**Background**

Homeowners and small workshops clear up dust, chips and spilled water indoors, and leaves on the drive. They want one corded machine for all of it: a wet/dry shop vacuum whose power head comes off and is carried as a leaf blower.

**Goals**
- The tank holds at least 27 L to its rim and is drained without tipping.
- When picking up water, the machine stops drawing by itself before water reaches the motor.
- Sealed suction is at least 14 kPa. A blocked hose does no damage.
- Past the 32 mm hose, no air passage is tighter than the hose.
- The blower comes off without tools, with a finger force of 40 N at most, and weighs up to 3 kg.
- The whole machine weighs up to 6.5 kg. Both masses are without cord, hose and tools.
- It stands under a 610 mm shelf, on a floor area of 500 x 500 mm.
- Empty, it does not tip when the hose is pulled level with 20 N and the wheels catch on a sill.
- Users will lift it by the top handle with water in it. Nothing may break or let go.
- The filter is changed without tools.

**Constraints**
- 150,000 a year, at a factory cost of US$38 at most.
- 120 V, 60 Hz, 12 A at most; polarized two-blade plug (NEMA 1-15P), no earth. Wet and outdoor use. Safety to UL 1017.
- Existing hoses and blower tools slip over a spigot 57 mm outside at its mouth, widening by 0.6° a side, and lock on a 5 mm pin, 4 mm high, 13 mm behind the mouth.
- At least three tools with 31.75 mm male ends are stowed on the machine.
- The maker is a plastics moulder that buys in electrical parts. Its moulds have no unscrewing drives, and it has no machine for balancing rotors.

# The design

### What a blocked hose and a full tank do

A bought 1,000 W universal motor draws 1,000 / 120 = 8.3 A. I expect about 22,000 rpm in use and 26,000 with the air shut off. A 130 mm fan then has a tip speed of 177 m/s. Its sealed suction is about ½ × 1.2 × 177² × (1 − (25/65)²) = 16 kPa. A 120 mm fan would give 13 kPa, short of the 14 asked.

- **Lid, hose blocked:** 16 kPa × π × 0.18² = 1,600 N downward.
- **Lift with water:** the tank takes up to about 18 L before the air shuts off, so (18 + 5.9) × 9.81 = 234 N on the handle.
- **Hose pull:** it acts at the port, 327 mm above the floor.

### Where the blower parts from the vacuum

| Choice | Taken | Alternative, and why it loses |
|---|---|---|
| What lifts off | power head sunk in a well in the lid | The whole lid: 448 mm wide, with the filter hanging under it. A head on a flat lid: 387 mm to the rim + 226 mm = 613 mm, over 610 even without the lid. |
| Motor cooling | its own room air, drawn in at the handle | Working air over the windings: one air path less, but it is wet. |
| Casters | on outrigger feet, 214 mm from the axis | Under the floor at 150 mm: half track 150 × 0.707 − 14 = 92 mm, so it tips at 58 × 92 / 327 = 16 N. |
| Lid latches | springy tongues moulded on the tank | Separate clasps and pins: more pieces and assembly work, against the cost aim. |

The feet stand on the diagonals. On the machine's own axes their noses would span 2 × 252 = 504 mm, over the 500 allowed.

### Keeping 16 kPa from crushing the tank

The tank is PP (stiffness about 1,300 MPa), 3 mm thick. The formula for a plain shell, 0.92 E (t/r)^2.5 (r/L) with r = 175 mm and L = 332 mm, gives buckling at about 24 kPa. At 2.5 mm it gives 15 kPa, less than the fan can pull. Dents and out-of-roundness take about a quarter off such figures, which leaves 18 kPa at 3 mm, and PP that is warm or loaded for long loses more. So 3 mm isn't shown to be enough: the wall needs hoop ribs or more thickness, unless a sum with the stiffness of warm PP and the wall's own step clears 16 kPa before release. The lid keeps to 2.5 mm walls, and 14 ribs underneath carry the load from the well out to the rim.

### From the hose to the outlet

Air enters high at the front. A hood turns it to the left, away from the filter, so that water and chips drop. It passes inward through a bought 165 x 185 mm pleated cartridge and a cage, then up through a 48 mm seat in the lid. For wet work a foam sleeve, sold as an accessory, replaces the cartridge.

A float cup, 70 mm across, rides in the cage. Rising water lifts it 110 mm on to the seat and stops the air. The narrowest passage is the 8 mm gap between the seat and the blower's intake guard: π × 48 × 8 = 1,206 mm², equal to a 39 mm bore.

In the head, a scroll leads the air to a rear spigot with the same mouth and pin as the suction port, so one cuff fits both.

### A fan that runs at 177 m/s

Rim stress is about density × speed². In PP that is 905 × 177² = 28 MPa, at its yield. In glass-filled nylon it is 43 MPa, against about 100 when damp. Weld lines and heat can take about half of that, so the stress at the weld lines has still to be worked out, and the wheel spun hot above 26,000 rpm, before release. The impeller is therefore PA6-GF30, moulded over a sintered stainless hub that is clamped metal to metal. Its shroud is welded on. Two rims give metal-free stock to mill for balance, which is bought outside.

### Holding the head, and letting it go

Two toes beside the outlet lie under lips of the lid. At the front, the release lever's 40 mm wide catch reaches 5 mm under a ledge. With the lift acting 45 mm ahead of the axis, the catch takes 234 × 202 / 310 = 152 N and the toes 82 N together. The lever's pivot lies ahead of the catch, so the load draws it in.

The lever's spring (1.3 mm wire, 5 coils) is pressed 5 mm, to about 37 N. It acts 17 mm from the pivot and the finger about 45 mm, so squeezing starts at 37 × 17 / 45 = 14 N. The head then rocks back 9° and lifts out.

Each of the tank's tongues hooks 2.3 mm over a bar in the lid's grip, with a 22° undercut, so a load draws it in as well.

### Keeping water off the motor

The motor sits in a cup with a kerb. A baffle leads cooling air down through the windings; it rises outside the baffle and leaves by slots. Drips from the slots fall outside the kerb and run out through notches. The cord is two-core SJTW, for wet and outdoor use, with a polarized NEMA 1-15P plug; the motor is double insulated and needs no earth.

### Pieces, materials, processes

| Pieces | Material | Process and what it asks |
|---|---|---|
| Tank | PP | injection moulding; tapered wall, slides for port and drain |
| Lid | PP-GF30 | injection moulding, filled from the middle through six spokes; the sprue is drilled out |
| Feet, port, deflector, cage, float, retainer, intake guard | PP | injection moulding; draft, cored bosses |
| Drain cap | PP | injection moulding; its thread is only about 1 mm high, so that it strips off a plain core |
| Casing, cover, baffle | PP V0 | injection moulding; vents open along the pull |
| Handle shells | PBT-GF30 V0 | injection moulding; vents open along the pull |
| Motor plate | PBT-GF30 V0 | injection moulding; stays stiff beside a hot motor |
| Impeller, shroud, cord clamp | PA6-GF30 | injection moulding |
| Impeller hub | sintered stainless steel | pressed; straight along the press |
| Release lever | acetal | injection moulding; slides well on its pin |
| Caster fork, stem | steel | stamped; cold-headed; zinc plated |
| Caster wheel | PP | injection moulding |
| Washer, seat seal, intake pad | EPDM, foam | die-cut from sheet |
| Lever spring | spring steel | coiled |

Motor, switch, cord, cartridge, lid seal, grip rings, rivets and screws are bought. Thread-forming screws go straight into moulded bosses, without inserts.

### Order of assembly

1. Screw port and deflector to the tank through its wall; screw on the drain cap.
2. Slide on the feet, drive one screw each, push in the casters.
3. Fit seals, cage with float, cartridge and retainer to the lid; latch it on.
4. Screw the motor to its plate; add impeller, baffle, cover with cord, and casing; then pad and guard.
5. Lay pin, lever, spring and switch in the left handle shell; close with the right.
6. Set the head in outlet first and rock it down until it snaps.

### Check against the brief

| Target | Verdict |
|---|---|
| Tank 27 L | met: 30.4 L |
| Drained without tipping | met but for about 0.1 L, which stays below the drain's 55 mm bore |
| Stops before water reaches the motor | to be tested; float travel 110 mm |
| Suction 14 kPa | to be tested; estimate 16 |
| Blocked hose | to be tested; the tank's floor is the most stressed place, at an estimated 19 MPa, and the wall may buckle when warm, see above |
| Passage 32 mm | met: 39 mm |
| Release 40 N | to be tested; estimate 14 to 26 N |
| Blower 3 kg; whole 6.5 kg | to be weighed; estimates 2.7 and 5.9 kg, of which the glass-filled plastics in shells and lid add 0.1 and 0.3 kg over PP |
| 610 mm high; 500 x 500 mm | met: 553 mm; 448 x 426 mm |
| Hose pull 20 N | to be tested; 58 × 137 / 327 = 24 N |
| Lifted with water | missed: a stray squeeze of the release lever can drop a full tank, see below. Strength to be tested; estimate 15 MPa in the handle's grip, PP yields at 25 to 30. A jerked lift doubles it to 30, so the shells are moulded in PBT-GF30 V0, which is heavier and dearer but bears about 100 |
| Filter without tools | met: quarter-turn retainer |
| 12 A | met: 8.3 A |
| Spigots; three tools | met: both spigots to size; four sockets on the feet |
| UL 1017 | to be tested, and with it the shaft seal's wear |
| US$38 | not costed; served by PP, moulded-on latches and screws without inserts, but the glass-filled shells and lid and the shaft seal add to it, as the lever's slide will |

Trade-offs I accept, save the release lever's want of a lock-out:
- The float shuts at 15 to 18 L, well below the rim.
- Lifted full, a lid in plain PP may bow 6 to 12 mm off the rim between its latches, and more if left hanging. A jerked lift doubles 12 to 24 mm, past the 13 mm by which the lid laps the rim, so it is moulded in PP-GF30. That is at least three times as stiff, which leaves 8 mm; the rim may warp and must be checked against its seal.
- The release lever has no lock-out. A stray squeeze could drop a full tank, so a springy slide must block the lever until a thumb holds it aside, also while the head is set back in, since the catch is part of the lever; that is one more piece. Its guide and return spring in the handle's front leg, and the thumb's reach to it from the grip, have still to be worked out. The model that follows doesn't have the slide and can't be released like that.
- Wet air could creep along a bare shaft from the fan to live windings, so the motor is bought with a shaft seal that stands 26,000 rpm, at some cost.
- The cage's floor will relax under the filter clamp, so the cartridge needs soft end rings. The cartridge's size is special to this machine.
- Cleaning the intake pad takes a screwdriver.
- The crevice tool's holder sits close under the lid's grip.
- The axle rivets have no shoulder and must be spun to a depth stop.

design.py (build123d, millimetres) builds the pieces and their assembly, and ends with product, the parts list, where each made piece names the folder of its shop programs. Its other words: bodies: what moves as one, the first standing still; joins: how the copies of a body hold; joints: a tree, each at 0 in the pose drawn; after: joints that move first; holds_by: the pair that keeps a setting, or hand, or load; flexible: thin and springy; stops: copies that meet at the end of a range; springs: their two ends; cables: drawn only; order: each copy with the way it comes from, and how far; show: about six seconds of the product at work; set: formed after fitting; comes_out: pulls right out; in_place: wound, tied or threaded where it sits; limbs: a latch, tab or flap that bends as part of its piece; carries: the load of its use; yearly: how many are made in a year; spec: the ratings, loads, sizes and flows of such a product; turn: leaves its place by turning; lead: screwed in along its way. Part 1 of 2:

FILE: design.py
"""Wet/dry shop vacuum, 8 US gallons, with a power head that lifts out as a blower."""
import math
from functools import cache

from build123d import *


# Outlines are lists of corners, (u, v) or (u, v, radius). Bearings are degrees from the front.
WALL = 2.5
PILOT_35, CLEAR_35, PILOT_42, CLEAR_42 = 2.8, 3.9, 3.3, 4.6  # holes for thread-forming screws

# Tank: heights from its base
BASE, TANK_H, TANK_R, TANK_WALL = 55, 332, 180, 3
SHELF_Z = 283  # the widest line, where the latches stand
TANK_SIDE = [(169.3, 26.5), (170.5, 28), (174.5, 156), (178.5, 162), (180.5, SHELF_Z)]
TANK_FLOOR = [(0, 0), (12, 0), (20, 18), (120, 6), (124, 0), (167, 0, 6)]  # domed and ribbed
DOVETAIL, DOVETAIL_H = [(153, -23.5, 3.6), (179, -11), (179, 11), (153, 23.5, 3.6)], 37
FEET, FOOT_SCREW_R = (45, 135, 225, 315), 141
SHELF = [(170, -46), (199, -46, 3), (199, -26), (206.3, -22), (206.3, 22), (199, 26), (199, 46, 3), (170, 46)]
TONGUE_X, TONGUE_W, TONGUE_T, TONGUE_H, BARB_H, BARB = 203.7, 44, 2.6, 46, 28, 3.2
LATCH_OPEN, BARB_HOOK, BARB_PLAY, STOP_H = 7.6, 22, 0.8, 34  # degrees of travel; the barb hooks back, so that a load draws it in
HOLDER = [(-150, 82), (-200, 82, 9), (-203, 44, 5), (-160, 44)]  # socket for the crevice tool
PORT_Z, PORT_L, PORT_SCREWS = 272, 35, 48
PORT_D, PORT_TAPER, LOCK_PIN = 57, 0.6, 13  # mouth of both ports, for the locking cuff of the hose and of the 2-1/2 inch blower tools
PORT_FLANGE = [(34, 0, 70), (28, 28, 5), (0, 34, 70), (-28, 28, 5), (-34, 0, 70), (-28, -28, 5), (0, -34, 70), (28, -28, 5)]
HOOD_L, HOOD_MOUTH = 64, [(-40, -12), (-11, -12.5, 5), (-11, -51, 5), (-40, -51.5)]  # the deflector opens to the left
DRAIN_Z, DRAIN_Y, NECK_R, PITCH, CAP_R = 34, -183, 30, 4, 34  # thread 62 x 4
DRAIN_WASHER, SEAT_SEAL = (63, 55, 2), (190.8, 180.4, 4)  # outside, bore, thickness; both a little wider than their seats

# Foot and caster: from the caster's stem, heights from the tank's base
FOOT_R, FOOT_WALL, FOOT_LOW, DECK = 214, 2.2, -11, 27
FOOT = [(-64, -44), (38, -32, 28), (38, 32, 28), (-64, 44)]
FOOT_DECK = [(-35, -33, 16), (30.5, -25.5, 21), (30.5, 25.5, 21), (-35, 33, 16)]
FOOT_STEPS = [(FOOT_LOW, 0), (8.5, 0.4), (12, 3.6), (56, 4.6)]  # height, set-back
FOOT_TOE_W, FOOT_WEB = 52, [(-60, FOOT_LOW), (-35, FOOT_LOW), (0, 6), (0, 60), (-60, 60)]  # the webs rise clear of the wheel's swing
POST_Z = 51
TOOL_SOCKET = [(0, POST_Z), (12, POST_Z), (12.3, 30), (15.4, 30), (16.6, POST_Z), (24.2, POST_Z, 1.5), (24.8, 18), (0, 18)]  # its taper grips a 1-1/4 inch (31.75) male end
WHEEL_D, WHEEL_W, TRAIL, AXLE_D = 50, 18, 14, 5
FORK_Z, FORK_W, FORK_T = 55.5, 24, 2
FORK = [(-10, 0), (-10, -12, 5), (9, -37.5, 7), (25, -37.5, 6), (12, -7, 3), (12, 0)]
STEM_D, STEM_TOP_D, TAIL_D, COLLAR_D, COLLAR_T, STEM_LAND = 8, 7.2, 6, 13, 2.5, 16
GRIP_RING_Z, GRIP_RING_WIRE, STEM_GROOVE, GROOVE_W = 10, 0.8, 6.4, 1.2
GRIP_RING_SQUEEZE = 0.3  # the free ring is so much wider than the socket
AXLE_Z, SOCKET_Z, STEM_L = WHEEL_D / 2 - FORK_Z, FORK_Z + COLLAR_T + 1 - BASE, BASE + POST_Z - FOOT_WALL - FORK_Z

# Lid and filter: heights from the tank's rim
RIM = BASE + TANK_H
LID_SIDE = [(0, -100), (179, -100), (178, 11), (162.5, 100), (0, 100)]
LID_LOW = [(0, -110), (190, -110), (190, -4), (164, 36, 60), (133, 54, 6), (124, 54), (117, 42), (0, 42)]
CROWN_Z, CROWN_FALL, CROWN_TILT = 81, 9, 6.5  # the raised front is a flat cone that leans back
CROWN_END = Plane((155, -55, 62), z_dir=(0.37, 0.74, 0.56))
LID_RIM = [(170, -13), (185.7, -13), (185.3, 5.3, 2.5), (170, 5.9)]
WELL_FLOOR, SEAL_TOP, SEAL_T = -27.8, 3.3, 5  # the seals are squeezed by a third
WELL = [(0, 100), (115.3, 100), (113, WELL_FLOOR, 5), (80, WELL_FLOOR), (77.3, -68, 2), (0, -68)]
GROOVE = [(177.4, SEAL_TOP), (182.3, SEAL_TOP), (182.6, -13), (182.6, -101), (150, -101), (150, -8), (176.6, -8), (177.3, -5)]  # its inner lip leads the rim in
COLLAR = [(62.4, -69), (65.5, -69), (65.3, -86.5), (64.2, -90), (62.7, -90)]
SNAP_Y, SNAP_W, SNAP_Z = 30, 18, -85.5  # four barbs of the cage in slots of the collar
SEAT_R, SEAT_Z, SPRUE_HOLE = 24, -75, 8  # the float's seat
GUIDES, GUIDE_Z, GUIDE_PLAY = (24, 44, 105, 145), 8, 0.5  # bearings of the ribs in the well
DOME_RIBS, NOTCH_RIBS, NOTCH_RIB_Z = (8, 60, 90, 120, 145), (166, 175), -26  # bearings of the ribs under the dome and the rear notch
POCKET_W, POCKET_DEPTH, POCKETS = 41, 5, (-41.5, 41.5)
PANEL = [(-68, -190), (68, -190), (40, -135), (-40, -135)]
TROUGHS = [(164, 76, 34, 21), (151, 124, 18, 34)]  # radius, first bearing, arc, floor
HORN, HORN_Z = [(20, 90), (78, 98), (88, 120), (87, 165), (20, 190)], 61
HORN_BEVEL = [(0, 45), (112, 45), (150, 62), (150, 70), (0, 70)]
REAR_NOTCH_W, REAR_NOTCH_Z, HORN_STEP_Z = 94, 6.5, 57
LIP_X, LIP_Y, TOE_Y, TOE_Z, TOE_SLOPE, TOE_PLAY = 35, 162, 157, 53, 15, 0.6  # the head's two toes lie under the lips of the horns
TILT_AT, TILT = (0, 175.5, 7), 9  # the head rocks back on its outlet until the toes are free
NOTCH_W, NOTCH_Z = 74, 61
LEDGE_Y, LEDGE_Z, CATCH_W, CATCH_BITE, CATCH_PLAY = -150.5, 57, 40, 5, 0.7
CATCH_POCKET = [(-23, -157), (23, -157), (27, -100), (-27, -100)]
GRIP = [(160, -78), (185, -49, 20), (217, -48, 8), (226, 0, 120), (217, 48, 8), (185, 49, 20), (160, 78)]
GRIP_LOW, BAR_X, BAR_Z = -31, 207, SHELF_Z + BARB_H - TANK_H
CAGE_FLOOR, CAGE_RINGS, RING_STEP, FLOAT_D, FLOAT_H, FLOAT_PLAY = -245, 7, 19, 70, 60, 1.4
CAGE_TOP = [(65.8, -72), (68, -72), (68, -92.3), (57, -93.8), (57, -90.5), (65.5, -90.5)]
CAGE_BARB = [(66.5, -81), (65.7, -81), (64.5, SNAP_Z + 1), (64.5, SNAP_Z), (66.5, SNAP_Z)]
CAGE_ROOM = [(0, CAGE_FLOOR), (56, CAGE_FLOOR), (58, -89), (0, -89)]
FILTER_D, FILTER_BORE, FILTER_L, FILTER_TOP, END_RING = 165, 137, 185, -68 - WALL, 8
BEAD_R, BEAD = 73.5, 2.8

# Power head: heights from the tank's rim
HEAD_R, HEAD_FLOOR, SEAM, MOTOR_Z, TERMINAL_Z = 112, -25, 36, 11, 62
HEAD_SCREWS, HEAD_SCREW_R = (0, 78, -78, 128, -128), 102
OUTLET_D, OUTLET_Y, OUTLET_RING = 58, 211, 162
EAR = [(46, 90), (46, 141, 3), (33, 144), (33, 171), (-33, 171), (-33, 144), (-46, 141, 3), (-46, 90)]
EAR_SCREWS = [(39, 133), (-39, 133)]
INTAKE_R, INTAKE_Z, EYE_R, GUARD_SCREW_R, PAD_T = 74, -42, 28.1, 42, 5
SCROLL = [(155, 72), (100, 76.5), (45, 81), (-45, 88), (-128, 96)]  # bearing and radius, from the cut-off on
CUP_R, KERB_Z, GUTTER, GUTTER_HOLE_R, WEEPS = 56, 50, 105, 82, (14, 60, 120, 145)  # the motor's cup, and the bearings of the drains
THROAT_R, BAFFLE_Z, BAFFLE_LOW, DOME_TOP = 28.6, 52.8, 21, 107
GUARD = [(0, 0), (0, -18), (56, -18, 3), (73.6, -5, 3), (INTAKE_R, 0)]
FAN_R, VANES, VANE_H, SHAFT_D, SHAFT_FLAT, MOTOR_SCREW_R = 65, 9, 16, 8, 3.3, 32
SHROUD_R, SHROUD_Z = 25.2, -24  # mouth of the impeller's eye
HUB_D, HUB_HEX, HUB_TOP, HUB_LOW, BOSS_D, BOSS_TOP = 13, 16, 5, -8, 21.5, 4
COVER_Z, COVER_DECK, DOME_Y = SEAM + WALL, 99, 15
COVER = [(0, COVER_Z), (0, 94), (40, 94), (95, 85), (111, 79, 3), (HEAD_R, COVER_Z)]
SHOULDER = [(0, 62), (96, 61), (125, 55), (125, 100), (0, 100)]  # cut away at the sides and rear
DOME = [(0, 50), (0, DOME_TOP), (48.6, DOME_TOP, 1.5), (49, COVER_DECK), (69, COVER_DECK), (77, 90), (88, 73), (93, 50)]
FRONT_VENTS, SIDE_VENTS = [27 + 7 * k for k in range(6)], [88 + 8 * k for k in range(4)]
SCALLOPS, SCALLOP_Z = [(88, 22), (120, 22)], 56  # first bearing, arc
LUG = [(9, -110), (9, -116.6), (20, -116.6), (20, -125), (-20, -125), (-20, -116.6), (-9, -116.6), (-9, -110)]
LUG_Z, CAP_LUG_Z, COLLAR_LOW = 65.2, COVER_DECK + 3.2, 90
CAP_LUGS = [(45, 16, 56), (-45, 16, 56), (150, 28, 59), (-150, 28, 59)]  # bearing, width, reach; the rear pair carries the tank
CORD_AT, CORD_D, LEAD_HOLE_Y, LEAD_DUCT_Y = (36, 99, 74), 7.3, 47, 38.5  # two-core 18 AWG cord, type SJTW for wet and outdoor use
CLAMP_Y, CLAMP_GAP, CLAMP_SCREWS, CLAMP_T = 76, 5.4, 17, 4  # the cord's anchorage

# Handle: side outlines (y, height)
ARCH_AT, ARCH_FROM, ARCH_TO = (0, -22, -40), -19, 40
ARCH = [(0, 205), (19, 202, 8), (17, 184, 9), (0, 182)]  # (x, radius)
LEG = [(-172, 62), (-113, 62), (-113, 82), (-136, 80, 10), (-134, 103), (-128, 116), (-140, 123), (-160, 104, 20)]
LEG_FRONT = [(0, 50), (36, 50), (35.5, 78, 20), (20, 100, 25), (17, 130), (0, 130)]  # (x, height)
HOOK = [(-135, 128), (-182, 121, 4.2), (-182, 108, 4.2), (-166, 105), (-146, 96)]
CAP = [(69.5, DOME_Y, 98), (48, 27, 125), (14, 48, 143)]  # radius, y, height
SCOOP = [(-95, 112), (6, 114, 22), (26, 165), (-95, 165)]
LABEL = [(-30, 102), (56, 102), (56, 122), (22, 122), (6, 111, 20), (-24, 109.5)]
PEDESTAL = [(26, 19, 48, 118), (27, 20, 48, 142), (29, 30, 54, 150), (29, 30, 54, 165)]  # half sizes, y, height
SWITCH_Y, SWITCH_Z, ROCK = 51, 157, 12
CAP_SCREWS, BASE_SCREW, SCREW_SEAT = [(-46, 105.5), (80, 105.5)], (-156, 72.5), 11.5
HANDLE_SCREWS = [*CAP_SCREWS, BASE_SCREW, (14, 150), (-45, 152), (-98, 138), (-150, 114)]  # driven from the right
LAP_Z, LAP_L = 110, 2  # above this height the seam is lapped
LOUVRES = [(103.5, -26, 58), (109, 12, 58), (114.5, 14, 58), (120, 17, 56)]  # height, from y, to y; cooling air enters on the right
PIVOT, PIN_D, PIN_L, LEVER_W, SQUEEZE = (-156.5, 88), 4, 40, 16, 11  # the pivot lies ahead of the catch, so that a load draws it in
SPRING_Y, SPRING_Z, SPRING_L = -143, 70.7, 15.5
SPRING_D, SPRING_WIRE, SPRING_COILS, SPRING_FREE = 10.5, 1.3, 5, 20.5
ARM_Y, CATCH_Z = LEDGE_Y + 0.5, LEDGE_Z - CATCH_PLAY
CATCH = [(SPRING_Y, CATCH_Z), (LEDGE_Y - CATCH_BITE - 0.6, CATCH_Z, 0.6), (-147.5, 44), (SPRING_Y, 44)]
LEVER = [(ARM_Y, CATCH_Z - 2), (SPRING_Y, CATCH_Z - 2), (SPRING_Y, 87, 4), (-124, 93, 20), (-108, 108, 2), (-113, 113, 2), (-134, 102, 20), (-157.5, 92), (-158.5, 84.5), (ARM_Y, 77, 6)]

CUT, KEEP = Mode.SUBTRACT, Mode.INTERSECT
UP = (Align.CENTER, Align.CENTER, Align.MIN)
PORT_AT = Pos(0, -TANK_R, PORT_Z) * Rot(90, 0, 0)
DRAIN_AT = Pos(0, DRAIN_Y, DRAIN_Z) * Rot(90, 0, 0)
OUTLET_AT = Pos(0, 0, SEAM) * Rot(-90, 0, 0)
LUG_UNDERSIDE = Plane((0, -110, LUG_Z), z_dir=(0, 0.02, 1))
CLAMP_AT = Pos(CORD_AT[0], CLAMP_Y, CORD_AT[2] - CLAMP_GAP / 2)
CROWN_AT = Pos(0, 0, CROWN_Z) * Rot(-CROWN_TILT, 0, 0)


def inset(points, by, open_end=False):
    """The outline moved in; an edge on the axis stays, and with open_end the closing edge too."""
    edges = [(Vector(*a[:2]), Vector(*b[:2])) for a, b in zip(points, points[1:] + points[:1])]
    way = math.copysign(1, sum(a.cross(b).Z for a, b in edges))
    normals = [Vector(0, 0, way).cross(b - a).normalized() for a, b in edges]
    moves = [0 if a.X == b.X == 0 else by for a, b in edges]
    moves[-1] *= not open_end
    out = []
    for k, (u, v, *radius) in enumerate(points):
        m, n, s, t = normals[k - 1], normals[k], moves[k - 1], moves[k]
        turn = m.cross(n).Z
        radius = [r - math.copysign(1, turn * way) * by for r in radius]
        out.append((u + (s * n.Y - t * m.Y) / turn, v + (t * m.X - s * n.X) / turn, *radius))
    return out


def sketch(points, w=0, open_end=False):
    points = inset(points, w, open_end)
    face = Face(Wire.make_polygon([p[:2] for p in points]))
    for u, v, radius in (p for p in points if len(p) == 3 and p[2] > 0.2):
        face = face.fillet_2d(radius, [face.vertices().sort_by_distance((u, v))[0]])
    return face


def rect(u0, u1, v0, v1, *radius):
    return [(u0, v0, *radius), (u1, v0, *radius), (u1, v1, *radius), (u0, v1, *radius)]


def slope(degrees):
    return math.tan(math.radians(degrees))


def turned(points, w=0, open_end=False, mode=Mode.ADD):
    """Feature: an outline (radius, z), moved in by w and revolved; its seam lies at the rear."""
    add(Solid.revolve(Plane.YZ * sketch(points, w, open_end), 360, Axis.Z), mode=mode)


def prism(points, z0, z1, draft=0, w=0, on=Plane.XY, mode=Mode.ADD):
    """Feature: an outline, moved in by w and extruded; it narrows by the draft on its way to z1."""
    start, way = on.offset(z0), on.z_dir * (z1 - z0)
    solid = Solid.extrude(start * sketch(points, w), way)
    if draft:
        sides = solid.faces().sort_by(Axis(start.origin, way))[1:-1]
        solid = solid.draft(sides, Plane(start.origin, z_dir=way), draft)
    add(solid, mode=mode)


def peg(d, z0, z1, draft=0.6, mode=Mode.ADD):
    """Feature: a round boss or hole, d across at z0."""
    turned([(0, z0), (d / 2, z0), (d / 2 - abs(z1 - z0) * slope(draft), z1), (0, z1)], mode=mode)


def around(*bearings, r=0):
    return Locations(*[Rot(0, 0, a - 90) * Pos(r, 0) for a in bearings])


def both(bearings):
    return [side * a for a in bearings for side in (1, -1)]


def across(*spots):
    """Places (y, height) on the handle's parting, with z toward +x."""
    return Locations(*[Plane.YZ.location * Pos(*spot) for spot in spots])


def thread(root, crest, start):
    """One and a half turns of the drain's thread."""
    path = Edge.make_helix(PITCH, 1.5 * PITCH, root, (0, 0, -8.3))
    sunk = root + (root - crest) / 2
    section = Plane.XZ * sketch([(sunk, -9.9), (crest + 0.02, -9), (crest - 0.02, -7.6), (sunk, -6.7)])
    return Solid.sweep(section, Wire(path), is_frenet=True).rotate(Axis.Z, start)


# A *_body(w) is a piece's outer form moved in by w: the shell is body(0) less body(wall).
def tank_side(w):
    return [*TANK_SIDE, (TANK_R + (w > 0), TANK_H), (0, TANK_H)]


@cache
def tank_cone(w):
    with BuildPart() as cone:
        turned([(0, -20), (165.2, -20), *tank_side(w)], w)
    return cone.part


@cache
def tank_body(w):
    with BuildPart() as body:
        turned([(0, TANK_H), *TANK_FLOOR, *tank_side(w)[:-1]], w, True)
        with around(*FEET):
            prism(DOVETAIL, FOOT_LOW, DOVETAIL_H + w, 1, -w, mode=CUT)
    return body.part


@cache
def tank_holes():
    with BuildPart() as holes:
        with Locations(PORT_AT):
            peg(PORT_D - 2 * WALL + 0.4, 5, -12)
            with GridLocations(PORT_SCREWS, PORT_SCREWS, 2, 2):
                peg(CLEAR_35 + 0.2, 5, -12)
        with Locations(DRAIN_AT):
            peg(2 * (NECK_R - WALL), 1, -25)
    return holes.part


def under_barb():
    """The tongue's outer face, from its root to the tip of its barb."""
    outer, barb = TONGUE_X + TONGUE_T, SHELF_Z + BARB_H
    return [(outer, SHELF_Z), (outer + 0.3, barb + (BARB - 0.3) * slope(BARB_HOOK)), (outer + BARB, barb)]


def make_tank():
    with BuildPart() as latch:
        prism(SHELF, SHELF_Z, SHELF_Z - 3, 0)
        for y in (-44.7, -20, -7, 7, 20, 44.7):  # gussets; the middle four reach under the tongue
            reach, deep = (198, 15) if abs(y) > TONGUE_W / 2 else (TONGUE_X + 2.2, 20)
            prism([(170, SHELF_Z - 1), (reach, SHELF_Z - 1), (reach, SHELF_Z - deep + 11), (170, SHELF_Z - deep)], y - 1.2, y + 1.2, on=Plane.XZ)
        for y in (1, -1):  # guards on each side of the tongue
            prism([(170, 46 * y), (199, 46 * y, 3), (199, 28 * y), (196, 28 * y), (196, 43 * y), (170, 43 * y)], SHELF_Z, SHELF_Z + 16, 1)
        inner, outer, barb, tip = TONGUE_X, TONGUE_X + TONGUE_T, SHELF_Z + BARB_H, SHELF_Z + TONGUE_H
        with BuildPart():
            prism([(inner, SHELF_Z), *under_barb(), (outer - 0.4, tip), (outer - 1.6, tip), (outer - 2, barb)], -30, 30, on=Plane.XZ)
            prism(rect(190, 220, -TONGUE_W / 2, TONGUE_W / 2), SHELF_Z, tip, 1, mode=KEEP)
        with GridLocations(0, 14, 1, 3):  # ribs that stop the tongue before a thumb overbends it
            prism(rect(170, inner + 1.2 - STOP_H * slope(LATCH_OPEN), -1.2, 1.2), SHELF_Z, SHELF_Z + STOP_H, 0.8)
    with BuildPart() as holder:
        prism(HOLDER, SHELF_Z, 195, 0.6)
        prism(HOLDER, SHELF_Z, 195, -0.6, 3.8, mode=CUT)
        split(bisect_by=Plane((-172, 0, 201), z_dir=(1, 0, 2)))
    with BuildPart() as tank:
        add(tank_body(0))
        with around(90, 270):
            add(latch.part)
        add(holder.part)
        with PolarLocations(0, 8, 22.5):  # floor ribs
            prism(rect(12, 121, -0.9, 0.9), 1, 19, -0.6)
        with Locations(DRAIN_AT):
            peg(2 * NECK_R, 0, -26, 0)
            add(thread(NECK_R, NECK_R + 0.95, 0))
        add(tank_body(TANK_WALL), mode=CUT)
        add(tank_holes(), mode=CUT)
        with around(*FEET, r=FOOT_SCREW_R):  # blind, so that the tank stays tight
            peg(9, 2, 18, 1)
            peg(PILOT_42, 0, 15.5, mode=CUT)
    return tank.part


@cache
def foot_body(w):
    with BuildPart() as body:
        for (z0, back0), (z1, back1) in zip(FOOT_STEPS, FOOT_STEPS[1:]):
            prism(FOOT, z0, z1, math.degrees(math.atan2(back1 - back0, z1 - z0)), back0 + w)
        with Locations(Pos(0, 0, -95) * Rot(0, 90, 0)):  # crowned top that falls toward the nose
            turned([(0, -80), (154, -80), (123, 50), (0, 50)], w, mode=KEEP)
        prism(FOOT_DECK, DECK - w, 60, -2, -w, mode=CUT)
        turned(TOOL_SOCKET, w)
        with Locations((-FOOT_R, 0)):
            add(tank_cone(-0.3 - w), mode=CUT)
            prism(DOVETAIL, FOOT_LOW, DOVETAIL_H - 0.5 - w, 1, 0.2 + w)
            prism(rect(130, 179, -FOOT_TOE_W / 2, FOOT_TOE_W / 2, 5), FOOT_LOW, -w, 1, w)  # toe under the tank's floor
    return body.part

def make_foot():
    with BuildPart() as webs:  # carry the toe's side walls on to the caster's socket
        with GridLocations(0, FOOT_TOE_W - FOOT_WALL, 1, 2):
            prism(rect(-55, 0, -0.6, 0.6), FOOT_LOW, 50, -0.55)
        prism(FOOT_WEB, -FOOT_TOE_W, FOOT_TOE_W, on=Plane.XZ, mode=KEEP)
    with BuildPart() as room:
        add(foot_body(FOOT_WALL))
        add(webs.part, mode=CUT)
        peg(STEM_D + 4.4, SOCKET_Z, 50, -0.6, CUT)
        with PolarLocations(0, 4):
            prism(rect(4, 45, -0.7, 0.7), SOCKET_Z + 2, 50, -0.6, mode=CUT)
    with BuildPart() as foot:
        add(foot_body(0))
        add(room.part, mode=CUT)
        peg(STEM_D + 0.4, SOCKET_Z, POST_Z - FOOT_WALL, mode=CUT)  # the caster's stem swivels in it and bears on its end
        peg(STEM_D + 1.4, SOCKET_Z, SOCKET_Z + 1, 30, CUT)  # lead-in that closes the grip ring
        with Locations((FOOT_SCREW_R - FOOT_R, 0)):
            peg(CLEAR_42, 0, -FOOT_WALL, 0, CUT)
    return foot.part

def make_fork():
    with BuildPart() as fork:
        channel = [(-FORK_W / 2, -40), (-FORK_W / 2, 0, 2 * FORK_T), (FORK_W / 2, 0, 2 * FORK_T), (FORK_W / 2, -40)]
        prism(channel, -20, 30, on=Plane.YZ)
        prism(channel, -20, 30, w=FORK_T, on=Plane.YZ, mode=CUT)
        prism(FORK, -20, 20, on=Plane.XZ, mode=KEEP)
        Hole((TAIL_D + 0.1) / 2)
        with Locations(Pos(TRAIL, 0, AXLE_Z) * Rot(90, 0, 0)):
            Cylinder((AXLE_D + 0.1) / 2, FORK_W, mode=CUT)
    return fork.part


def stem_outline(riveted=True, grooved=True):
    """From the fork's top. The tail is spun over under the fork, and the two turn as one."""
    head_d, head_t, r, top = 9, 1.8, STEM_D / 2, STEM_TOP_D / 2
    head = [(0, -FORK_T - head_t), (head_d / 2, -FORK_T - head_t, 0.5), (head_d / 2, -FORK_T), (TAIL_D / 2, -FORK_T)]
    blank = -FORK_T - head_t * (head_d / TAIL_D) ** 2
    low, high = GRIP_RING_Z - GROOVE_W / 2, GRIP_RING_Z + GROOVE_W / 2
    return [*(head if riveted else [(0, blank), (TAIL_D / 2, blank)]), (TAIL_D / 2, 0), (COLLAR_D / 2, 0), (COLLAR_D / 2, COLLAR_T), (r, COLLAR_T),
            *[(r, low), (STEM_GROOVE / 2, low), (STEM_GROOVE / 2, high), (r, high)] * grooved,
            (r, STEM_LAND - 1), (top, STEM_LAND), (top, STEM_L - 1.2), (2.4, STEM_L), (0, STEM_L)]


def make_stem(riveted=True):
    with BuildPart() as stem:
        turned(stem_outline(riveted))
    return stem.part


def make_wheel():
    r, half, hub = WHEEL_D / 2, WHEEL_W / 2, FORK_W / 2 - FORK_T - 0.3
    with BuildPart() as wheel:
        turned([(0, 0), (r, 0), (r - 0.4, half, 1.2), (r - 2.8, half), (r - 3.1, 1.25, 1), (5.6, 1.25, 1), (5.3, hub), (0, hub)])
        peg(AXLE_D + 0.25, 0, hub, -0.6, CUT)
        mirror(about=Plane.XY)
    return wheel.part


@cache
def cap_body(w):
    with BuildPart() as body:
        turned([(0, -10.5), (0, -3), (21, -3, 3), (25.5, 4.3), (CAP_R - 0.2, 4.3, 2), (CAP_R, -10.5)], w, True)
        with BuildPart():  # grip bar
            prism([(-4.6, -34), (4.6, -34), (7.5, 0, 100), (4.6, 34), (-4.6, 34), (-7.5, 0, 100)], -6, 14, 1.5, w)
            turned([(0, -6), (0, 13), (29, 10, 4), (31.5, -6)], w, True, KEEP)
    return body.part


def make_drain_cap():
    with BuildPart() as cap:
        add(cap_body(0))
        add(cap_body(WALL + 0.2), mode=CUT)
        add(thread(NECK_R + 1.2, NECK_R + 0.25, 180))
    return cap.part


def ring(outer, inner, thick):
    with BuildPart() as part:
        with BuildSketch():
            Circle(outer / 2)
            Circle(inner / 2, mode=CUT)
        extrude(amount=thick)
    return part.part


def make_drain_washer():
    return ring(*DRAIN_WASHER)


def flange_body(w):
    with BuildPart() as body:
        prism(PORT_FLANGE, -6, 18, 1, w)
        turned([(0, -6), (0, 15), (50, 5), (50, -6)], w, True, KEEP)
    return body.part


def lock_pin():
    peg(5.2, PORT_D / 2 - 1, PORT_D / 2 + 4, 3)


def make_port():
    with BuildPart() as room:
        add(flange_body(2))
        peg(PORT_D - 0.2, -6, 18, -0.6, CUT)
        with PolarLocations(0, 4, 45):
            prism(rect(26, 42, -1, 1), -6, 18, -0.6, mode=CUT)
        with GridLocations(PORT_SCREWS, PORT_SCREWS, 2, 2):
            peg(6.9, -6, 18, -0.6, CUT)
    with BuildPart() as port:
        add(flange_body(0))
        peg(PORT_D, PORT_L, -6, -PORT_TAPER)
        add(room.part, mode=CUT)
        with GridLocations(PORT_SCREWS, PORT_SCREWS, 2, 2):
            peg(7.2, 6, 15, 1)
            peg(PILOT_35 + 0.1, -6, 12.5, mode=CUT)
        with Locations(Pos(0, 0, PORT_L - LOCK_PIN) * Rot(-90, 0, 0)):
            lock_pin()
        peg(PORT_D + 0.8 - 2 * WALL, -6, PORT_L, mode=CUT)
        add(PORT_AT.inverse() * tank_cone(0), mode=CUT)
    return port.part


def hood_body(w):
    with BuildPart() as body:
        turned([(0, 0), (0, -HOOD_L), (27.5, -HOOD_L, 14), (PORT_D / 2 + 0.3, 0)], w, True)
    return body.part


def make_deflector():
    with BuildPart() as deflector:
        prism(PORT_FLANGE, 0, -12, 1)
        add(PORT_AT.inverse() * tank_cone(TANK_WALL + WALL), mode=CUT)
        add(hood_body(0))
        with GridLocations(PORT_SCREWS, PORT_SCREWS, 2, 2):
            peg(7.4, 0, -8.5, 1)
            peg(CLEAR_35, 0, -8.5, -0.6, CUT)
        add(hood_body(WALL), mode=CUT)
        prism(HOOD_MOUTH, -40, 40, on=Plane.XZ, mode=CUT)
        add(PORT_AT.inverse() * tank_cone(TANK_WALL), mode=KEEP)
    return deflector.part


def catch_pocket(w, mode=Mode.ADD):
    prism(CATCH_POCKET, 39 - w, 70, -1, -w, Plane.XY.rotated((-1, 0, 0)), mode)


@cache
def lid_body(w):
    with BuildPart() as front:
        with Locations(CROWN_AT):
            turned([(0, 0), (230, -230 * slope(CROWN_FALL)), (230, -150), (0, -150)], w)
        split(bisect_by=CROWN_END.offset(-w), keep=Keep.BOTTOM)
        split(bisect_by=Plane.YZ)
        mirror(about=Plane.YZ)
    with BuildPart() as panel:
        prism(PANEL, 12 - w, 100, -8, -w)
        turned([(0, 0), (171.8, 0), (165.4, 110), (0, 110)], w, mode=CUT)
    with BuildPart() as horn:
        prism(HORN, 0, HORN_Z - w, 5, w - 1)
        turned(HORN_BEVEL, -w, mode=CUT)
        prism(rect(0, 57, 138, LIP_Y - 3.5), HORN_STEP_Z - w, 70, -2, -w, mode=CUT)
    with BuildPart() as body:
        turned(LID_LOW, w)
        add([front.part, horn.part, horn.part.mirror(Plane.YZ)])
        turned(LID_SIDE, w, mode=KEEP)
        add(panel.part, mode=CUT)
        for at, floor, reach in ((Pos(), Plane((172, 0, 45), (0, 1, 0), (1, 0, slope(10))), 21),  # bevelled pockets in the side and the top
                                 (CROWN_AT, Plane((150, 0, -150 * slope(CROWN_FALL)), (0, -1, 0), (slope(CROWN_FALL), 0, 1)), 12)):
            with Locations(at), around(*POCKETS):
                prism(rect(-POCKET_W / 2, POCKET_W / 2, -reach, 45, 3), -POCKET_DEPTH - w, 6, -45, -0.4 * w, floor, CUT)
        for r, first, arc, floor in TROUGHS:  # rests for tools
            with BuildSketch(Plane.XY.offset(floor - w)):
                for start in (first - 90, 270 - first - arc):
                    SlotArc(Edge.make_circle(r, Plane.XY, start, start + arc), 18 + 2 * w)
            extrude(amount=40, taper=-6, mode=CUT)
        turned(WELL, -w, mode=CUT)
        with Locations((0, 7)):  # room for the head to rock back
            peg(2 * (106 + w), 5, HORN_Z + 1, -TILT, CUT)
        prism(rect(-NOTCH_W / 2, NOTCH_W / 2, -200, -100), NOTCH_Z - w, 100, -2, -w, mode=CUT)
        catch_pocket(w, CUT)
        prism(rect(-REAR_NOTCH_W / 2, REAR_NOTCH_W / 2, 90, 200), REAR_NOTCH_Z - w, 100, -1, -w, mode=CUT)
    return body.part


@cache
def grip_body(w):
    with BuildPart() as body:
        prism(GRIP, GRIP_LOW, 8, 1, w)
        turned([(0, GRIP_LOW), (0, 4), (183, 4), (232, -6), (232, GRIP_LOW)], w, True, KEEP)
        prism(rect(160, BAR_X, -31, 31, 2), GRIP_LOW, 10, -1, -w, mode=CUT)
        prism(rect(198, 240, -29, 29), BAR_Z - BARB_PLAY - 0.2 - w, 14, -3, -w, mode=CUT)
    return body.part


UNDER_SKIRT = [(0, 10), (184, 10), (184, -13), (185.7, -13), (186.2, GRIP_LOW), (0, GRIP_LOW)]


def bead(z, way):
    """Feature: a ridge that sinks into one of the cartridge's end rings."""
    turned([(BEAD_R - 1.3, z - way), (BEAD_R + 1.3, z - way), (BEAD_R + 0.6, z + way * BEAD), (BEAD_R - 0.6, z + way * BEAD)])


def bar_lead_in(mode=Mode.ADD):
    prism([(BAR_X - 0.5, GRIP_LOW), (BAR_X + 1.5, GRIP_LOW), (BAR_X - 0.5, GRIP_LOW + 5)], -27, 27, on=Plane.XZ, mode=mode)


def over_toe(y):
    """A point (y, height) on the underside of the horns' lips."""
    return y, TOE_Z + TOE_PLAY + (y - TOE_Y) * slope(TOE_SLOPE)


def snap_slots(z0, z1, play=0, mode=Mode.ADD):
    with GridLocations(110, 2 * SNAP_Y, 2, 2):
        prism(rect(-20, 20, -SNAP_W / 2 - play, SNAP_W / 2 + play), z0, z1, mode=mode)


def make_lid():
    with BuildPart() as guides:  # centre the head
        with around(*both(GUIDES)):
            prism(rect(100, 120, -1.2, 1.2), WELL_FLOOR - 1, GUIDE_Z + 6, 0.55)
        turned([(HEAD_R - 2.1 + GUIDE_PLAY, WELL_FLOOR - 0.2), (HEAD_R - 0.9 + GUIDE_PLAY, GUIDE_Z), (114.4, GUIDE_Z + 5), (114, -24)], mode=KEEP)
    with BuildPart() as ribs:  # carry the suction's load from the well out to the rim
        with around(*both(DOME_RIBS)):
            prism(rect(112, 178, -0.5, 0.5), 0, CROWN_Z, -0.55)
        with around(*both(NOTCH_RIBS)):
            prism(rect(112, 178, -0.7, 0.7), NOTCH_RIB_Z, REAR_NOTCH_Z, -0.55)
        turned([(0, NOTCH_RIB_Z), (117, NOTCH_RIB_Z), (176.5, -6), (176.5, CROWN_Z), (0, CROWN_Z)], mode=KEEP)
        add(lid_body(WALL / 2), mode=KEEP)
    with BuildPart() as lip:
        prism([over_toe(153), over_toe(LIP_Y), (LIP_Y, HORN_Z), (LIP_Y - 3.5, HORN_Z), (LIP_Y - 3.5, HORN_STEP_Z), (153, HORN_STEP_Z)], LIP_X, REAR_NOTCH_W / 2 + 2, on=Plane.YZ)
    with BuildPart() as collar:
        turned(COLLAR)
        snap_slots(SNAP_Z - 0.1, SNAP_Z + 5, 0.4, CUT)
    with BuildPart() as grip:
        add(grip_body(0))
        add(grip_body(WALL), mode=CUT)
        turned(UNDER_SKIRT, mode=CUT)
        x, z = TONGUE_X + TONGUE_T + BARB, BAR_Z - BARB_PLAY  # the ridge that the barb hooks over
        prism([(BAR_X + 0.2, z - 1), (x + 0.5, z - 1), (x + 0.5, z - 0.2), (BAR_X + 0.2, z + (x - BAR_X - 0.2) * slope(BARB_HOOK))], -27, 27, on=Plane.XZ)
        bar_lead_in(CUT)
    with BuildPart() as lid:
        add(lid_body(0))
        turned(LID_RIM)
        add(lid_body(WALL), mode=CUT)
        turned(GROOVE, mode=CUT)
        turned([(0, -101), (160, -101), (160, -72), (0, -72)], mode=CUT)
        with around(90, 270):
            add(grip.part)
        prism(rect(-25, 25, -158.5, LEDGE_Y), LEDGE_Z, NOTCH_Z)  # ledge for the blower's catch
        add([lip.part, lip.part.mirror(Plane.YZ), guides.part, collar.part, ribs.part])
        with around(90, 270, r=168):  # clips in the tool rests
            peg(4.4, TROUGHS[0][3] - 1, 33, 1)
        for r in (89.5, 96.1):  # the seat seal lies between these stops, and the head's weight squeezes it
            turned([(r - 1.1, WELL_FLOOR - 1), (r + 1.1, WELL_FLOOR - 1), (r + 0.9, HEAD_FLOOR), (r - 0.9, HEAD_FLOOR)])
        bead(FILTER_TOP, -1)
        peg(2 * (SEAT_R + WALL), -69, SEAT_Z, 2)
        peg(2 * SEAT_R, SEAT_Z, -67, -1, CUT)
        with PolarLocations(0, 6):  # the lid is filled from its middle through these spokes
            prism(rect(0, SEAT_R + 1, -1.7, 1.7), -68, SEAT_Z + 2, 1)
        with PolarLocations(0, 4):  # these ribs centre the float on its seat
            prism([(FLOAT_D / 2 + 0.2, -70), (FLOAT_D / 2 + 0.5, -84), (FLOAT_D / 2 + 4, -89), (42, -89), (45, -70)], -0.9, 0.9, on=Plane.XZ)
        peg(SPRUE_HOLE + 4, -68, SEAT_Z + 2, 1)
        peg(SPRUE_HOLE, -68, SEAT_Z, 0, CUT)
    return lid.part


def make_seat_seal():
    return ring(*SEAT_SEAL)


def make_cage():
    with BuildPart() as ribs:
        with PolarLocations(0, 8):
            prism(rect(FLOAT_D / 2 + FLOAT_PLAY, 62, -2.1, 2.1), CAGE_FLOOR, -91, 0.52)
        turned(CAGE_ROOM, mode=KEEP)
    with BuildPart() as uprights:  # outside each rib, along the slides' pull
        for y in (-40.3, 0, 40.3):
            prism(rect(y - 1.9, y + 1.9, CAGE_FLOOR - 2, -91), 0, 70, 0.6, on=Plane.YZ)
        prism(rect(0, 1.3, -70, 70), CAGE_FLOOR - 2, -91)
        mirror(about=Plane.YZ)
        peg(129, CAGE_FLOOR - 1.5, -91.5, 0, KEEP)
    with BuildPart() as barbs:
        snap_slots(SNAP_Z, -72)
        turned(CAGE_BARB, mode=KEEP)
    with BuildPart() as cage:
        turned(CAGE_TOP)
        snap_slots(CAGE_TOP[-1][1], SNAP_Z, mode=CUT)  # a window under each barb
        add([barbs.part, uprights.part])
        for k in range(1, CAGE_RINGS + 1):
            z = CAGE_FLOOR + RING_STEP * k
            turned([(55, z - 1.7), (66.5, z - 0.8), (66.5, z + 0.8), (55, z + 1.7)])
        turned([(0, CAGE_FLOOR - WALL), (66.5, CAGE_FLOOR - WALL), (66.5, CAGE_FLOOR - 0.8), (56, CAGE_FLOOR), (0, CAGE_FLOOR)])
        turned(CAGE_ROOM, mode=CUT)
        add(ribs.part)
        peg(14.6, CAGE_FLOOR, CAGE_FLOOR - WALL, 0, CUT)  # keyhole for the retainer
        prism(rect(-4.2, 4.2, -15.5, 15.5), CAGE_FLOOR, CAGE_FLOOR - WALL, mode=CUT)
        for stop in (rect(10.8, 13.2, 4, 12), rect(-12.4, -4.4, -13.2, -10.8)):  # its stops, locked and free
            prism(stop, CAGE_FLOOR, CAGE_FLOOR + 4.5, 0.6)
    return cage.part


def float_body(w):
    with BuildPart() as body:
        turned([(0, 0), (0, FLOAT_H), (FLOAT_D / 2 - 0.7, FLOAT_H, 6), (FLOAT_D / 2, 0)], w, True)
    return body.part


def make_float():
    with BuildPart() as cup:
        add(float_body(0))
        add(float_body(1.4), mode=CUT)
    return cup.part


RETAINER_Z = FILTER_TOP - FILTER_L
CLAMP_Z = CAGE_FLOOR - RETAINER_Z  # under its lugs
RETAINER = [(0, -4.5), (0, CLAMP_Z + 4), (6.8, CLAMP_Z + 4), (7, 4.5), (62, 2.5), (66, 0), (82.8, 0), (83, -4.5)]
CLAMP_RAMP = [(-1, CLAMP_Z), (4, CLAMP_Z), (4, CLAMP_Z + 2.5)]


def make_retainer():
    with BuildPart() as lug:
        prism(rect(5, 15, -4, 4), CLAMP_Z, CLAMP_Z + 4, 1)
        prism(CLAMP_RAMP, 0, 20, on=Plane.YZ, mode=CUT)
    with BuildPart() as ribs:
        with PolarLocations(0, 8):
            prism(rect(5.5, 85, -0.9, 0.9), 4, -12, 0.6)
        turned([(0, 3.5), (62, 1.5), (66, -1), (81.5, -1), (81.5, -4), (0, -11)], mode=KEEP)
    with BuildPart() as retainer:
        turned(RETAINER)
        turned(RETAINER, WALL, True, CUT)
        turned([(4.6, 3), (6.9, 3), (6.7, -11), (4.8, -11)])
        add(ribs.part)
        bead(0, 1)
        with PolarLocations(0, 2):
            add(lug.part)
            prism(rect(5.2, 38, -1.5, 1.5), 2, -22, 0.6)  # finger wings
    return retainer.part


@cache
def casing_body(w):
    with BuildPart() as body:
        turned([(0, SEAM), (0, HEAD_FLOOR), (HEAD_R - 2, HEAD_FLOOR, 8), (HEAD_R, SEAM)], w, True)
        with around(*HEAD_SCREWS):  # flutes for the screws
            prism([(97.5, -5.5, 5), (120, -7), (120, 7), (97.5, 5.5, 5)], SEAM - WALL + w, HEAD_FLOOR - 1, -0.6, -w, mode=CUT)
        with Locations(OUTLET_AT):
            if w:
                peg(OUTLET_D - 2 * w, OUTLET_Y, 95)
            else:
                turned([(0, 95), (OUTLET_D / 2, 95), (OUTLET_D / 2, OUTLET_Y - (OUTLET_D - PORT_D) / 2 / slope(PORT_TAPER)), (PORT_D / 2, OUTLET_Y), (0, OUTLET_Y)])
        prism([(90, SEAM), (OUTLET_RING, SEAM), (OUTLET_RING + 2, 70), (90, 70)], -40, 40, on=Plane.YZ, mode=CUT)
    return body.part


@cache
def scroll(play=0):
    """The spiral wall that collects the fan's air, and the cut-off that turns it into the outlet."""
    points = [Vector(r, 0).rotate(Axis.Z, a - 90) for a, r in SCROLL]
    arcs = [Edge.make_three_point_arc(*points[:3])]
    for end in points[3:]:
        arcs.append(Edge.make_tangent_arc(arcs[-1] @ 1, arcs[-1] % 1, end))
    with BuildPart() as wall:
        add(Solid.extrude_taper(Pos(0, 0, HEAD_FLOOR + 1) * Face(Wire(arcs).offset_2d(1.45 + play)), (0, 0, SEAM - HEAD_FLOOR - 1), 0.55))
        prism(rect(points[0].X - 1.2, points[0].X + 1.6, points[0].Y, 108), HEAD_FLOOR + 1, SEAM, 0.55)
        add(casing_body(1), mode=KEEP)
    return wall.part


def basin(z0, z1, w=0, mode=Mode.ADD):
    """Feature: the motor's cup and the gutter that drains it, moved in by w; they narrow toward z1."""
    peg(2 * (CUP_R - w), z0, z1, 1, mode)
    with around(GUTTER):
        prism(rect(42, GUTTER_HOLE_R + 7, -7, 7, 4), z0, z1 - 1.5 * (z1 < z0), 1, w, mode=mode)

def make_casing():
    with BuildPart() as spiral:
        add(scroll())
        with around(GUTTER):
            prism(rect(60, 100, -6.7, 6.7), MOTOR_Z - 4.7, SEAM, -1, mode=CUT)
    with BuildPart() as fins:  # keep fingers out of the outlet
        with GridLocations(13, 0, 4, 1):
            prism(rect(-1.3, 1.3, 120, 130), SEAM - 30, SEAM + 30, 0.6)
        with Locations(OUTLET_AT):
            peg(OUTLET_D - 2, 100, 150, 0, KEEP)
    with BuildPart() as casing:
        add(casing_body(0))
        prism(EAR, SEAM, SEAM - WALL)
        add(casing_body(WALL), mode=CUT)
        add([fins.part, spiral.part])
        peg(2 * EYE_R + 4, HEAD_FLOOR, -VANE_H - 3.6, 1)  # this ring laps the impeller's eye
        peg(2 * EYE_R, HEAD_FLOOR, -VANE_H, -0.6, CUT)
        with around(GUTTER - 8, r=100):  # drains the dead room behind the scroll, outside the seat seal
            peg(4, HEAD_FLOOR, HEAD_FLOOR + WALL, 0, CUT)
        turned([(INTAKE_R - WALL - 0.2, HEAD_FLOOR), (INTAKE_R + 0.2, HEAD_FLOOR), (INTAKE_R, INTAKE_Z), (INTAKE_R - WALL + 0.2, INTAKE_Z)])
        with PolarLocations(0, 8):  # intake grille
            prism(rect(10, INTAKE_R - 1, -1, 1), HEAD_FLOOR, INTAKE_Z + PAD_T, 0.8)
        peg(23, HEAD_FLOOR, INTAKE_Z + PAD_T)
        peg(18.5, INTAKE_Z + PAD_T, HEAD_FLOOR - WALL, mode=CUT)
        with around(*FEET, r=GUARD_SCREW_R):
            peg(8.8, HEAD_FLOOR, INTAKE_Z)
            peg(PILOT_42, INTAKE_Z, HEAD_FLOOR, mode=CUT)
        with around(*HEAD_SCREWS, r=HEAD_SCREW_R):
            peg(CLEAR_42, SEAM, SEAM - WALL, 0, CUT)
        with Locations(*EAR_SCREWS):
            peg(CLEAR_42, SEAM, SEAM - WALL, 0, CUT)
        with Locations((0, OUTLET_Y - LOCK_PIN, SEAM)):
            lock_pin()
    return casing.part


@cache
def neck_body(w):
    r = OUTLET_D / 2 + 0.2 + WALL
    with BuildPart() as body:
        with Locations(OUTLET_AT):
            turned([(0, 171), (0, 70), (r, 70, 28), (r, 171)], w, True)
    return body.part

def baffle_seats(play=0, mode=Mode.ADD):
    with around(*FEET):
        prism(rect(42.5, CUP_R - 2, -1.1 - play, 1.1 + play), MOTOR_Z - 1, BAFFLE_LOW + 4, 0.6, mode=mode)


def under_toes(mode=Mode.ADD):
    for side in (1, -1):
        prism([(33 * side, SEAM), (46 * side, SEAM), (46 * side, 47), (34.5 * side, 43)], -TOE_Y + 1, -TOE_Y - 4.5, on=Plane.XZ, mode=mode)


def make_plate():
    with BuildPart() as panel:
        prism(rect(-26, 26, 118, 150, 3), SEAM + 10, 70)
        add(neck_body(0.6), mode=CUT)
    with BuildPart() as toes:
        prism(rect(-44, 44, TOE_Y, TOE_Y + 3.5), SEAM, TOE_Z + 2, 0.6)
        split(bisect_by=Plane((0, TOE_Y, TOE_Z)).rotated((TOE_SLOPE, 0, 0)), keep=Keep.BOTTOM)
        under_toes(CUT)
    with BuildPart() as plate:
        add(neck_body(0))
        with Locations(OUTLET_AT * Pos(0, 0, 155), OUTLET_AT * Pos(0, 0, 166)):
            Torus(OUTLET_D / 2 + WALL, 1.5)
        split(bisect_by=Plane.XY.offset(SEAM))
        peg(2 * HEAD_R, SEAM, COVER_Z, 0)
        prism(EAR, SEAM, COVER_Z)
        add(toes.part)
        with BuildPart():  # tongue that enters the casing
            add(casing_body(WALL + 0.2))
            add(casing_body(WALL + 2.2), mode=CUT)
            prism(rect(-120, 120, -120, 90), SEAM - 2.5, SEAM, mode=KEEP)
            add(scroll(0.3), mode=CUT)
        basin(SEAM, MOTOR_Z - 3)
        basin(COVER_Z, KERB_Z)  # the kerb keeps drips out of the cup
        basin(KERB_Z, MOTOR_Z, 2.3, CUT)
        with around(GUTTER, r=GUTTER_HOLE_R):
            peg(5, MOTOR_Z, 0, 0, CUT)
        baffle_seats()
        add([neck_body(WALL), panel.part], mode=CUT)
        peg(26.3, MOTOR_Z, MOTOR_Z - 3, 0, CUT)
        with around(*FEET, r=MOTOR_SCREW_R):
            peg(4.5, MOTOR_Z, MOTOR_Z - 3, 0, CUT)
        with around(*HEAD_SCREWS, r=HEAD_SCREW_R):
            peg(CLEAR_42, SEAM, COVER_Z, 0, CUT)
        with Locations(*EAR_SCREWS):
            peg(9.2, COVER_Z, SEAM + 20.5, 1)
            peg(PILOT_42 + 0.2, SEAM, SEAM + 18.5, mode=CUT)
    return plate.part


def make_baffle():
    """Leads the cooling air down through the motor to the cup's floor; its brim sheds drips outside the kerb."""
    top, brim = DOME_TOP - WALL, CUP_R + 7
    with BuildPart() as baffle:
        turned([(0, top), (THROAT_R + 2, top), (THROAT_R + 2.3, 92.2), (45.8, 82.2, 3), (46.2, 63), (brim, BAFFLE_Z + 2.2), (brim, BAFFLE_Z),
                (brim - 1, BAFFLE_Z), (46.2, 60.6), (45.8, BAFFLE_LOW), (0, BAFFLE_LOW)])
        with Locations((0, LEAD_DUCT_Y)):
            peg(11.5, 82, 94, 1)
            peg(7.6, 80, 94, mode=CUT)
        turned([(0, top), (THROAT_R, top), (THROAT_R + 0.2, 91), (43.6, 81, 1), (44.2, BAFFLE_LOW), (0, BAFFLE_LOW)], mode=CUT)
        baffle_seats(0.2, CUT)
    return baffle.part


@cache
def cover_body(w):
    with BuildPart() as relief:
        turned(SHOULDER, -w)
        prism([(0, -5), (-140, -50), (-140, -140), (140, -140), (140, -50)], 50, 105, 18, w, mode=CUT)
    x, y, z = CORD_AT
    with BuildPart() as body:
        turned(COVER, w, True)
        add(relief.part, mode=CUT)
        with BuildSketch(Plane.XY.offset(SCALLOP_Z - w)):
            for first, arc in SCALLOPS:
                for start in (first - 90, 270 - first - arc):
                    SlotArc(Edge.make_circle(109, Plane.XY, start, start + arc), 14 + 2 * w)
        extrude(amount=10, taper=-3, mode=CUT)
        with Locations((0, DOME_Y)):
            turned(DOME, w, True)
        prism(rect(x - 14.5, x + 14.5, 55, y + 0.2, 3), 50, z + 14 - w, 0.6, w)
    return body.part


@cache
def cover_vents():
    with BuildPart() as vents:
        with around(*both(FRONT_VENTS)):
            prism(rect(95.5, 118, -2.8, 2.8, 2.4), 69, 95, -1.5)
        with around(0, r=HEAD_SCREW_R):  # cores out the tall front boss
            peg(4.6, COVER_Z + 21, 90, -0.6)
        with around(*both(SIDE_VENTS)):
            prism(rect(104, 118, -2.5, 2.5, 2.2), 49, 70, -1.5)
        with BuildSketch(Plane((0, DOME_Y, 86))):
            for start in (-76, -154):
                SlotArc(Edge.make_circle(73, Plane.XY, start, start + 50), 6)
        extrude(amount=18, taper=-1.5)
    return vents.part


@cache
def lug_windows():
    """Steel rises through these to form the lugs' undersides; they spare the collar that carries the lugs."""
    with BuildPart() as windows:
        for bearing, wide, reach in CAP_LUGS:
            with around(bearing):
                prism(rect(40, reach + 0.5, -wide / 2 - 0.5, wide / 2 + 0.5), CAP_LUG_Z, COVER_DECK - 4, -3)
        peg(97.6, CAP_LUG_Z, COVER_DECK - 5, 1, CUT)
    return Pos(0, DOME_Y) * windows.part


def make_cover():
    with BuildPart() as room:
        add(cover_body(WALL))
        with around(*HEAD_SCREWS, r=HEAD_SCREW_R):
            peg(8.4, COVER_Z, 90, -0.6, CUT)
            prism(rect(0, 10, -0.7, 0.7), COVER_Z, 90, -0.6, mode=CUT)
        with BuildSketch(Plane((0, DOME_Y, COLLAR_LOW))):  # at the rear the collar runs on down, as a beam under the lugs
            SlotArc(Edge.make_circle(47.4, Plane.XY, 10, 170), 2.2)
        extrude(amount=DOME_TOP - COLLAR_LOW, taper=-0.6, mode=CUT)
        with Locations((0, DOME_Y)), around(*both((127, 173))):
            prism(rect(47.4, 80, -0.9, 0.9), COLLAR_LOW, COVER_DECK, -0.6, mode=CUT)
        with Locations(CLAMP_AT):  # bosses and saddle of the cord clamp
            prism(rect(-CLAMP_SCREWS / 2, CLAMP_SCREWS / 2, -1.1, 1.1), CLAMP_GAP, 26, -0.6, mode=CUT)
            with GridLocations(CLAMP_SCREWS, 0, 2, 1):
                peg(7.2, 0, 26, -0.6, CUT)
    with BuildPart() as pilots:
        with around(*HEAD_SCREWS, r=HEAD_SCREW_R):
            peg(PILOT_42, COVER_Z, COVER_Z + 18.5, 0.5)
        with Locations(CLAMP_AT), GridLocations(CLAMP_SCREWS, 0, 2, 1):
            peg(PILOT_35, 0, 22, 0.5)
        add(cover_body(WALL), mode=KEEP)
    with BuildPart() as lug:  # the handle's shells close round it
        prism(LUG, LUG_Z - 1, 77.8, 0.6)
        prism(LUG, LUG_Z + WALL, 77.8, -0.6, 2.2, mode=CUT)
        split(bisect_by=LUG_UNDERSIDE)
    with BuildPart() as cover:
        add([cover_body(0), lug.part])
        add([room.part, pilots.part, cover_vents(), neck_body(-0.3)], mode=CUT)
        for bearing, wide, reach in CAP_LUGS:  # the cap hooks under these
            with Locations((0, DOME_Y)), around(bearing):
                prism(rect(48.8 - wide / 8, reach, -wide / 2, wide / 2), CAP_LUG_Z, CAP_LUG_Z + 3)
                if abs(bearing) > 90:
                    with GridLocations(0, 8.5, 1, 4):
                        prism([(22, DOME_TOP - 2), (reach - 0.5, DOME_TOP - 2), (reach - 0.5, DOME_TOP), (50, DOME_TOP + 4), (40, DOME_TOP + 4)], -0.9, 0.9, on=Plane.XZ)
        add(lug_windows(), mode=CUT)
        for y, d in ((0, 2 * THROAT_R), (LEAD_HOLE_Y, 8)):  # cooling fan's mouth and hole for the switch's leads, each with a kerb
            with Locations((0, y)):
                peg(d + 4, DOME_TOP - 1, DOME_TOP + 2.5, 1)
                peg(d, DOME_TOP - WALL, DOME_TOP + 5, -0.6, CUT)
        with around(*both(WEEPS)):  # water that enters by the vents runs out here
            prism(rect(105, 115, -5, 5), COVER_Z, COVER_Z + 3, 3, mode=CUT)
        with Locations(Pos(CORD_AT) * Rot(-90, 0, 0)):
            peg(12, 1, -4, 0, CUT)
    return cover.part


def make_cord_clamp():
    """Its two ridges bend and squeeze the cord over the cover's saddle."""
    with BuildPart() as clamp:
        prism(rect(-CLAMP_SCREWS / 2 - 3.6, CLAMP_SCREWS / 2 + 3.6, -4.5, 4.5, 3), 0, -CLAMP_T, 1)
        with GridLocations(0, 6.4, 1, 2):
            prism(rect(-3.5, 3.5, -0.9, 0.9), 0, 1, 10)
        with GridLocations(CLAMP_SCREWS, 0, 2, 1):
            peg(CLEAR_35, 0, -CLAMP_T, 0, CUT)
    return clamp.part


def vanes(mode=Mode.ADD):
    arc = Edge.make_three_point_arc((24, 0), (38, 22), (36, 52))  # swept back from a clockwise turn
    with PolarLocations(0, VANES):
        add(Solid.extrude_taper(Face(Wire(arc).offset_2d(1.1)), (0, 0, -VANE_H - 0.8), 0.7), mode=mode)


def make_hub():
    """Moulded into the impeller: it centres on the shaft, takes the nut's grip, and its flat drives."""
    with BuildPart() as hub:
        peg(HUB_D, HUB_TOP, HUB_LOW, 0)
        with BuildSketch(Plane.XY.offset(-3)):
            RegularPolygon(HUB_HEX / 2, 6, major_radius=False)
        extrude(amount=4)
        with BuildSketch(Plane.XY.offset(HUB_LOW)):
            Circle(SHAFT_D / 2)
            split(bisect_by=Plane.YZ.offset(SHAFT_FLAT + 0.03), keep=Keep.BOTTOM)
        extrude(amount=HUB_TOP - HUB_LOW, mode=CUT)
    return hub.part


def balancing_rim(z0, z1):
    """Feature: the welded wheel is balanced on its armature to G6.3 by milling these two rims"""
    turned([(FAN_R - 4.2, z0), (FAN_R - 1.8, z0), (FAN_R - 2, z1), (FAN_R - 4, z1)])
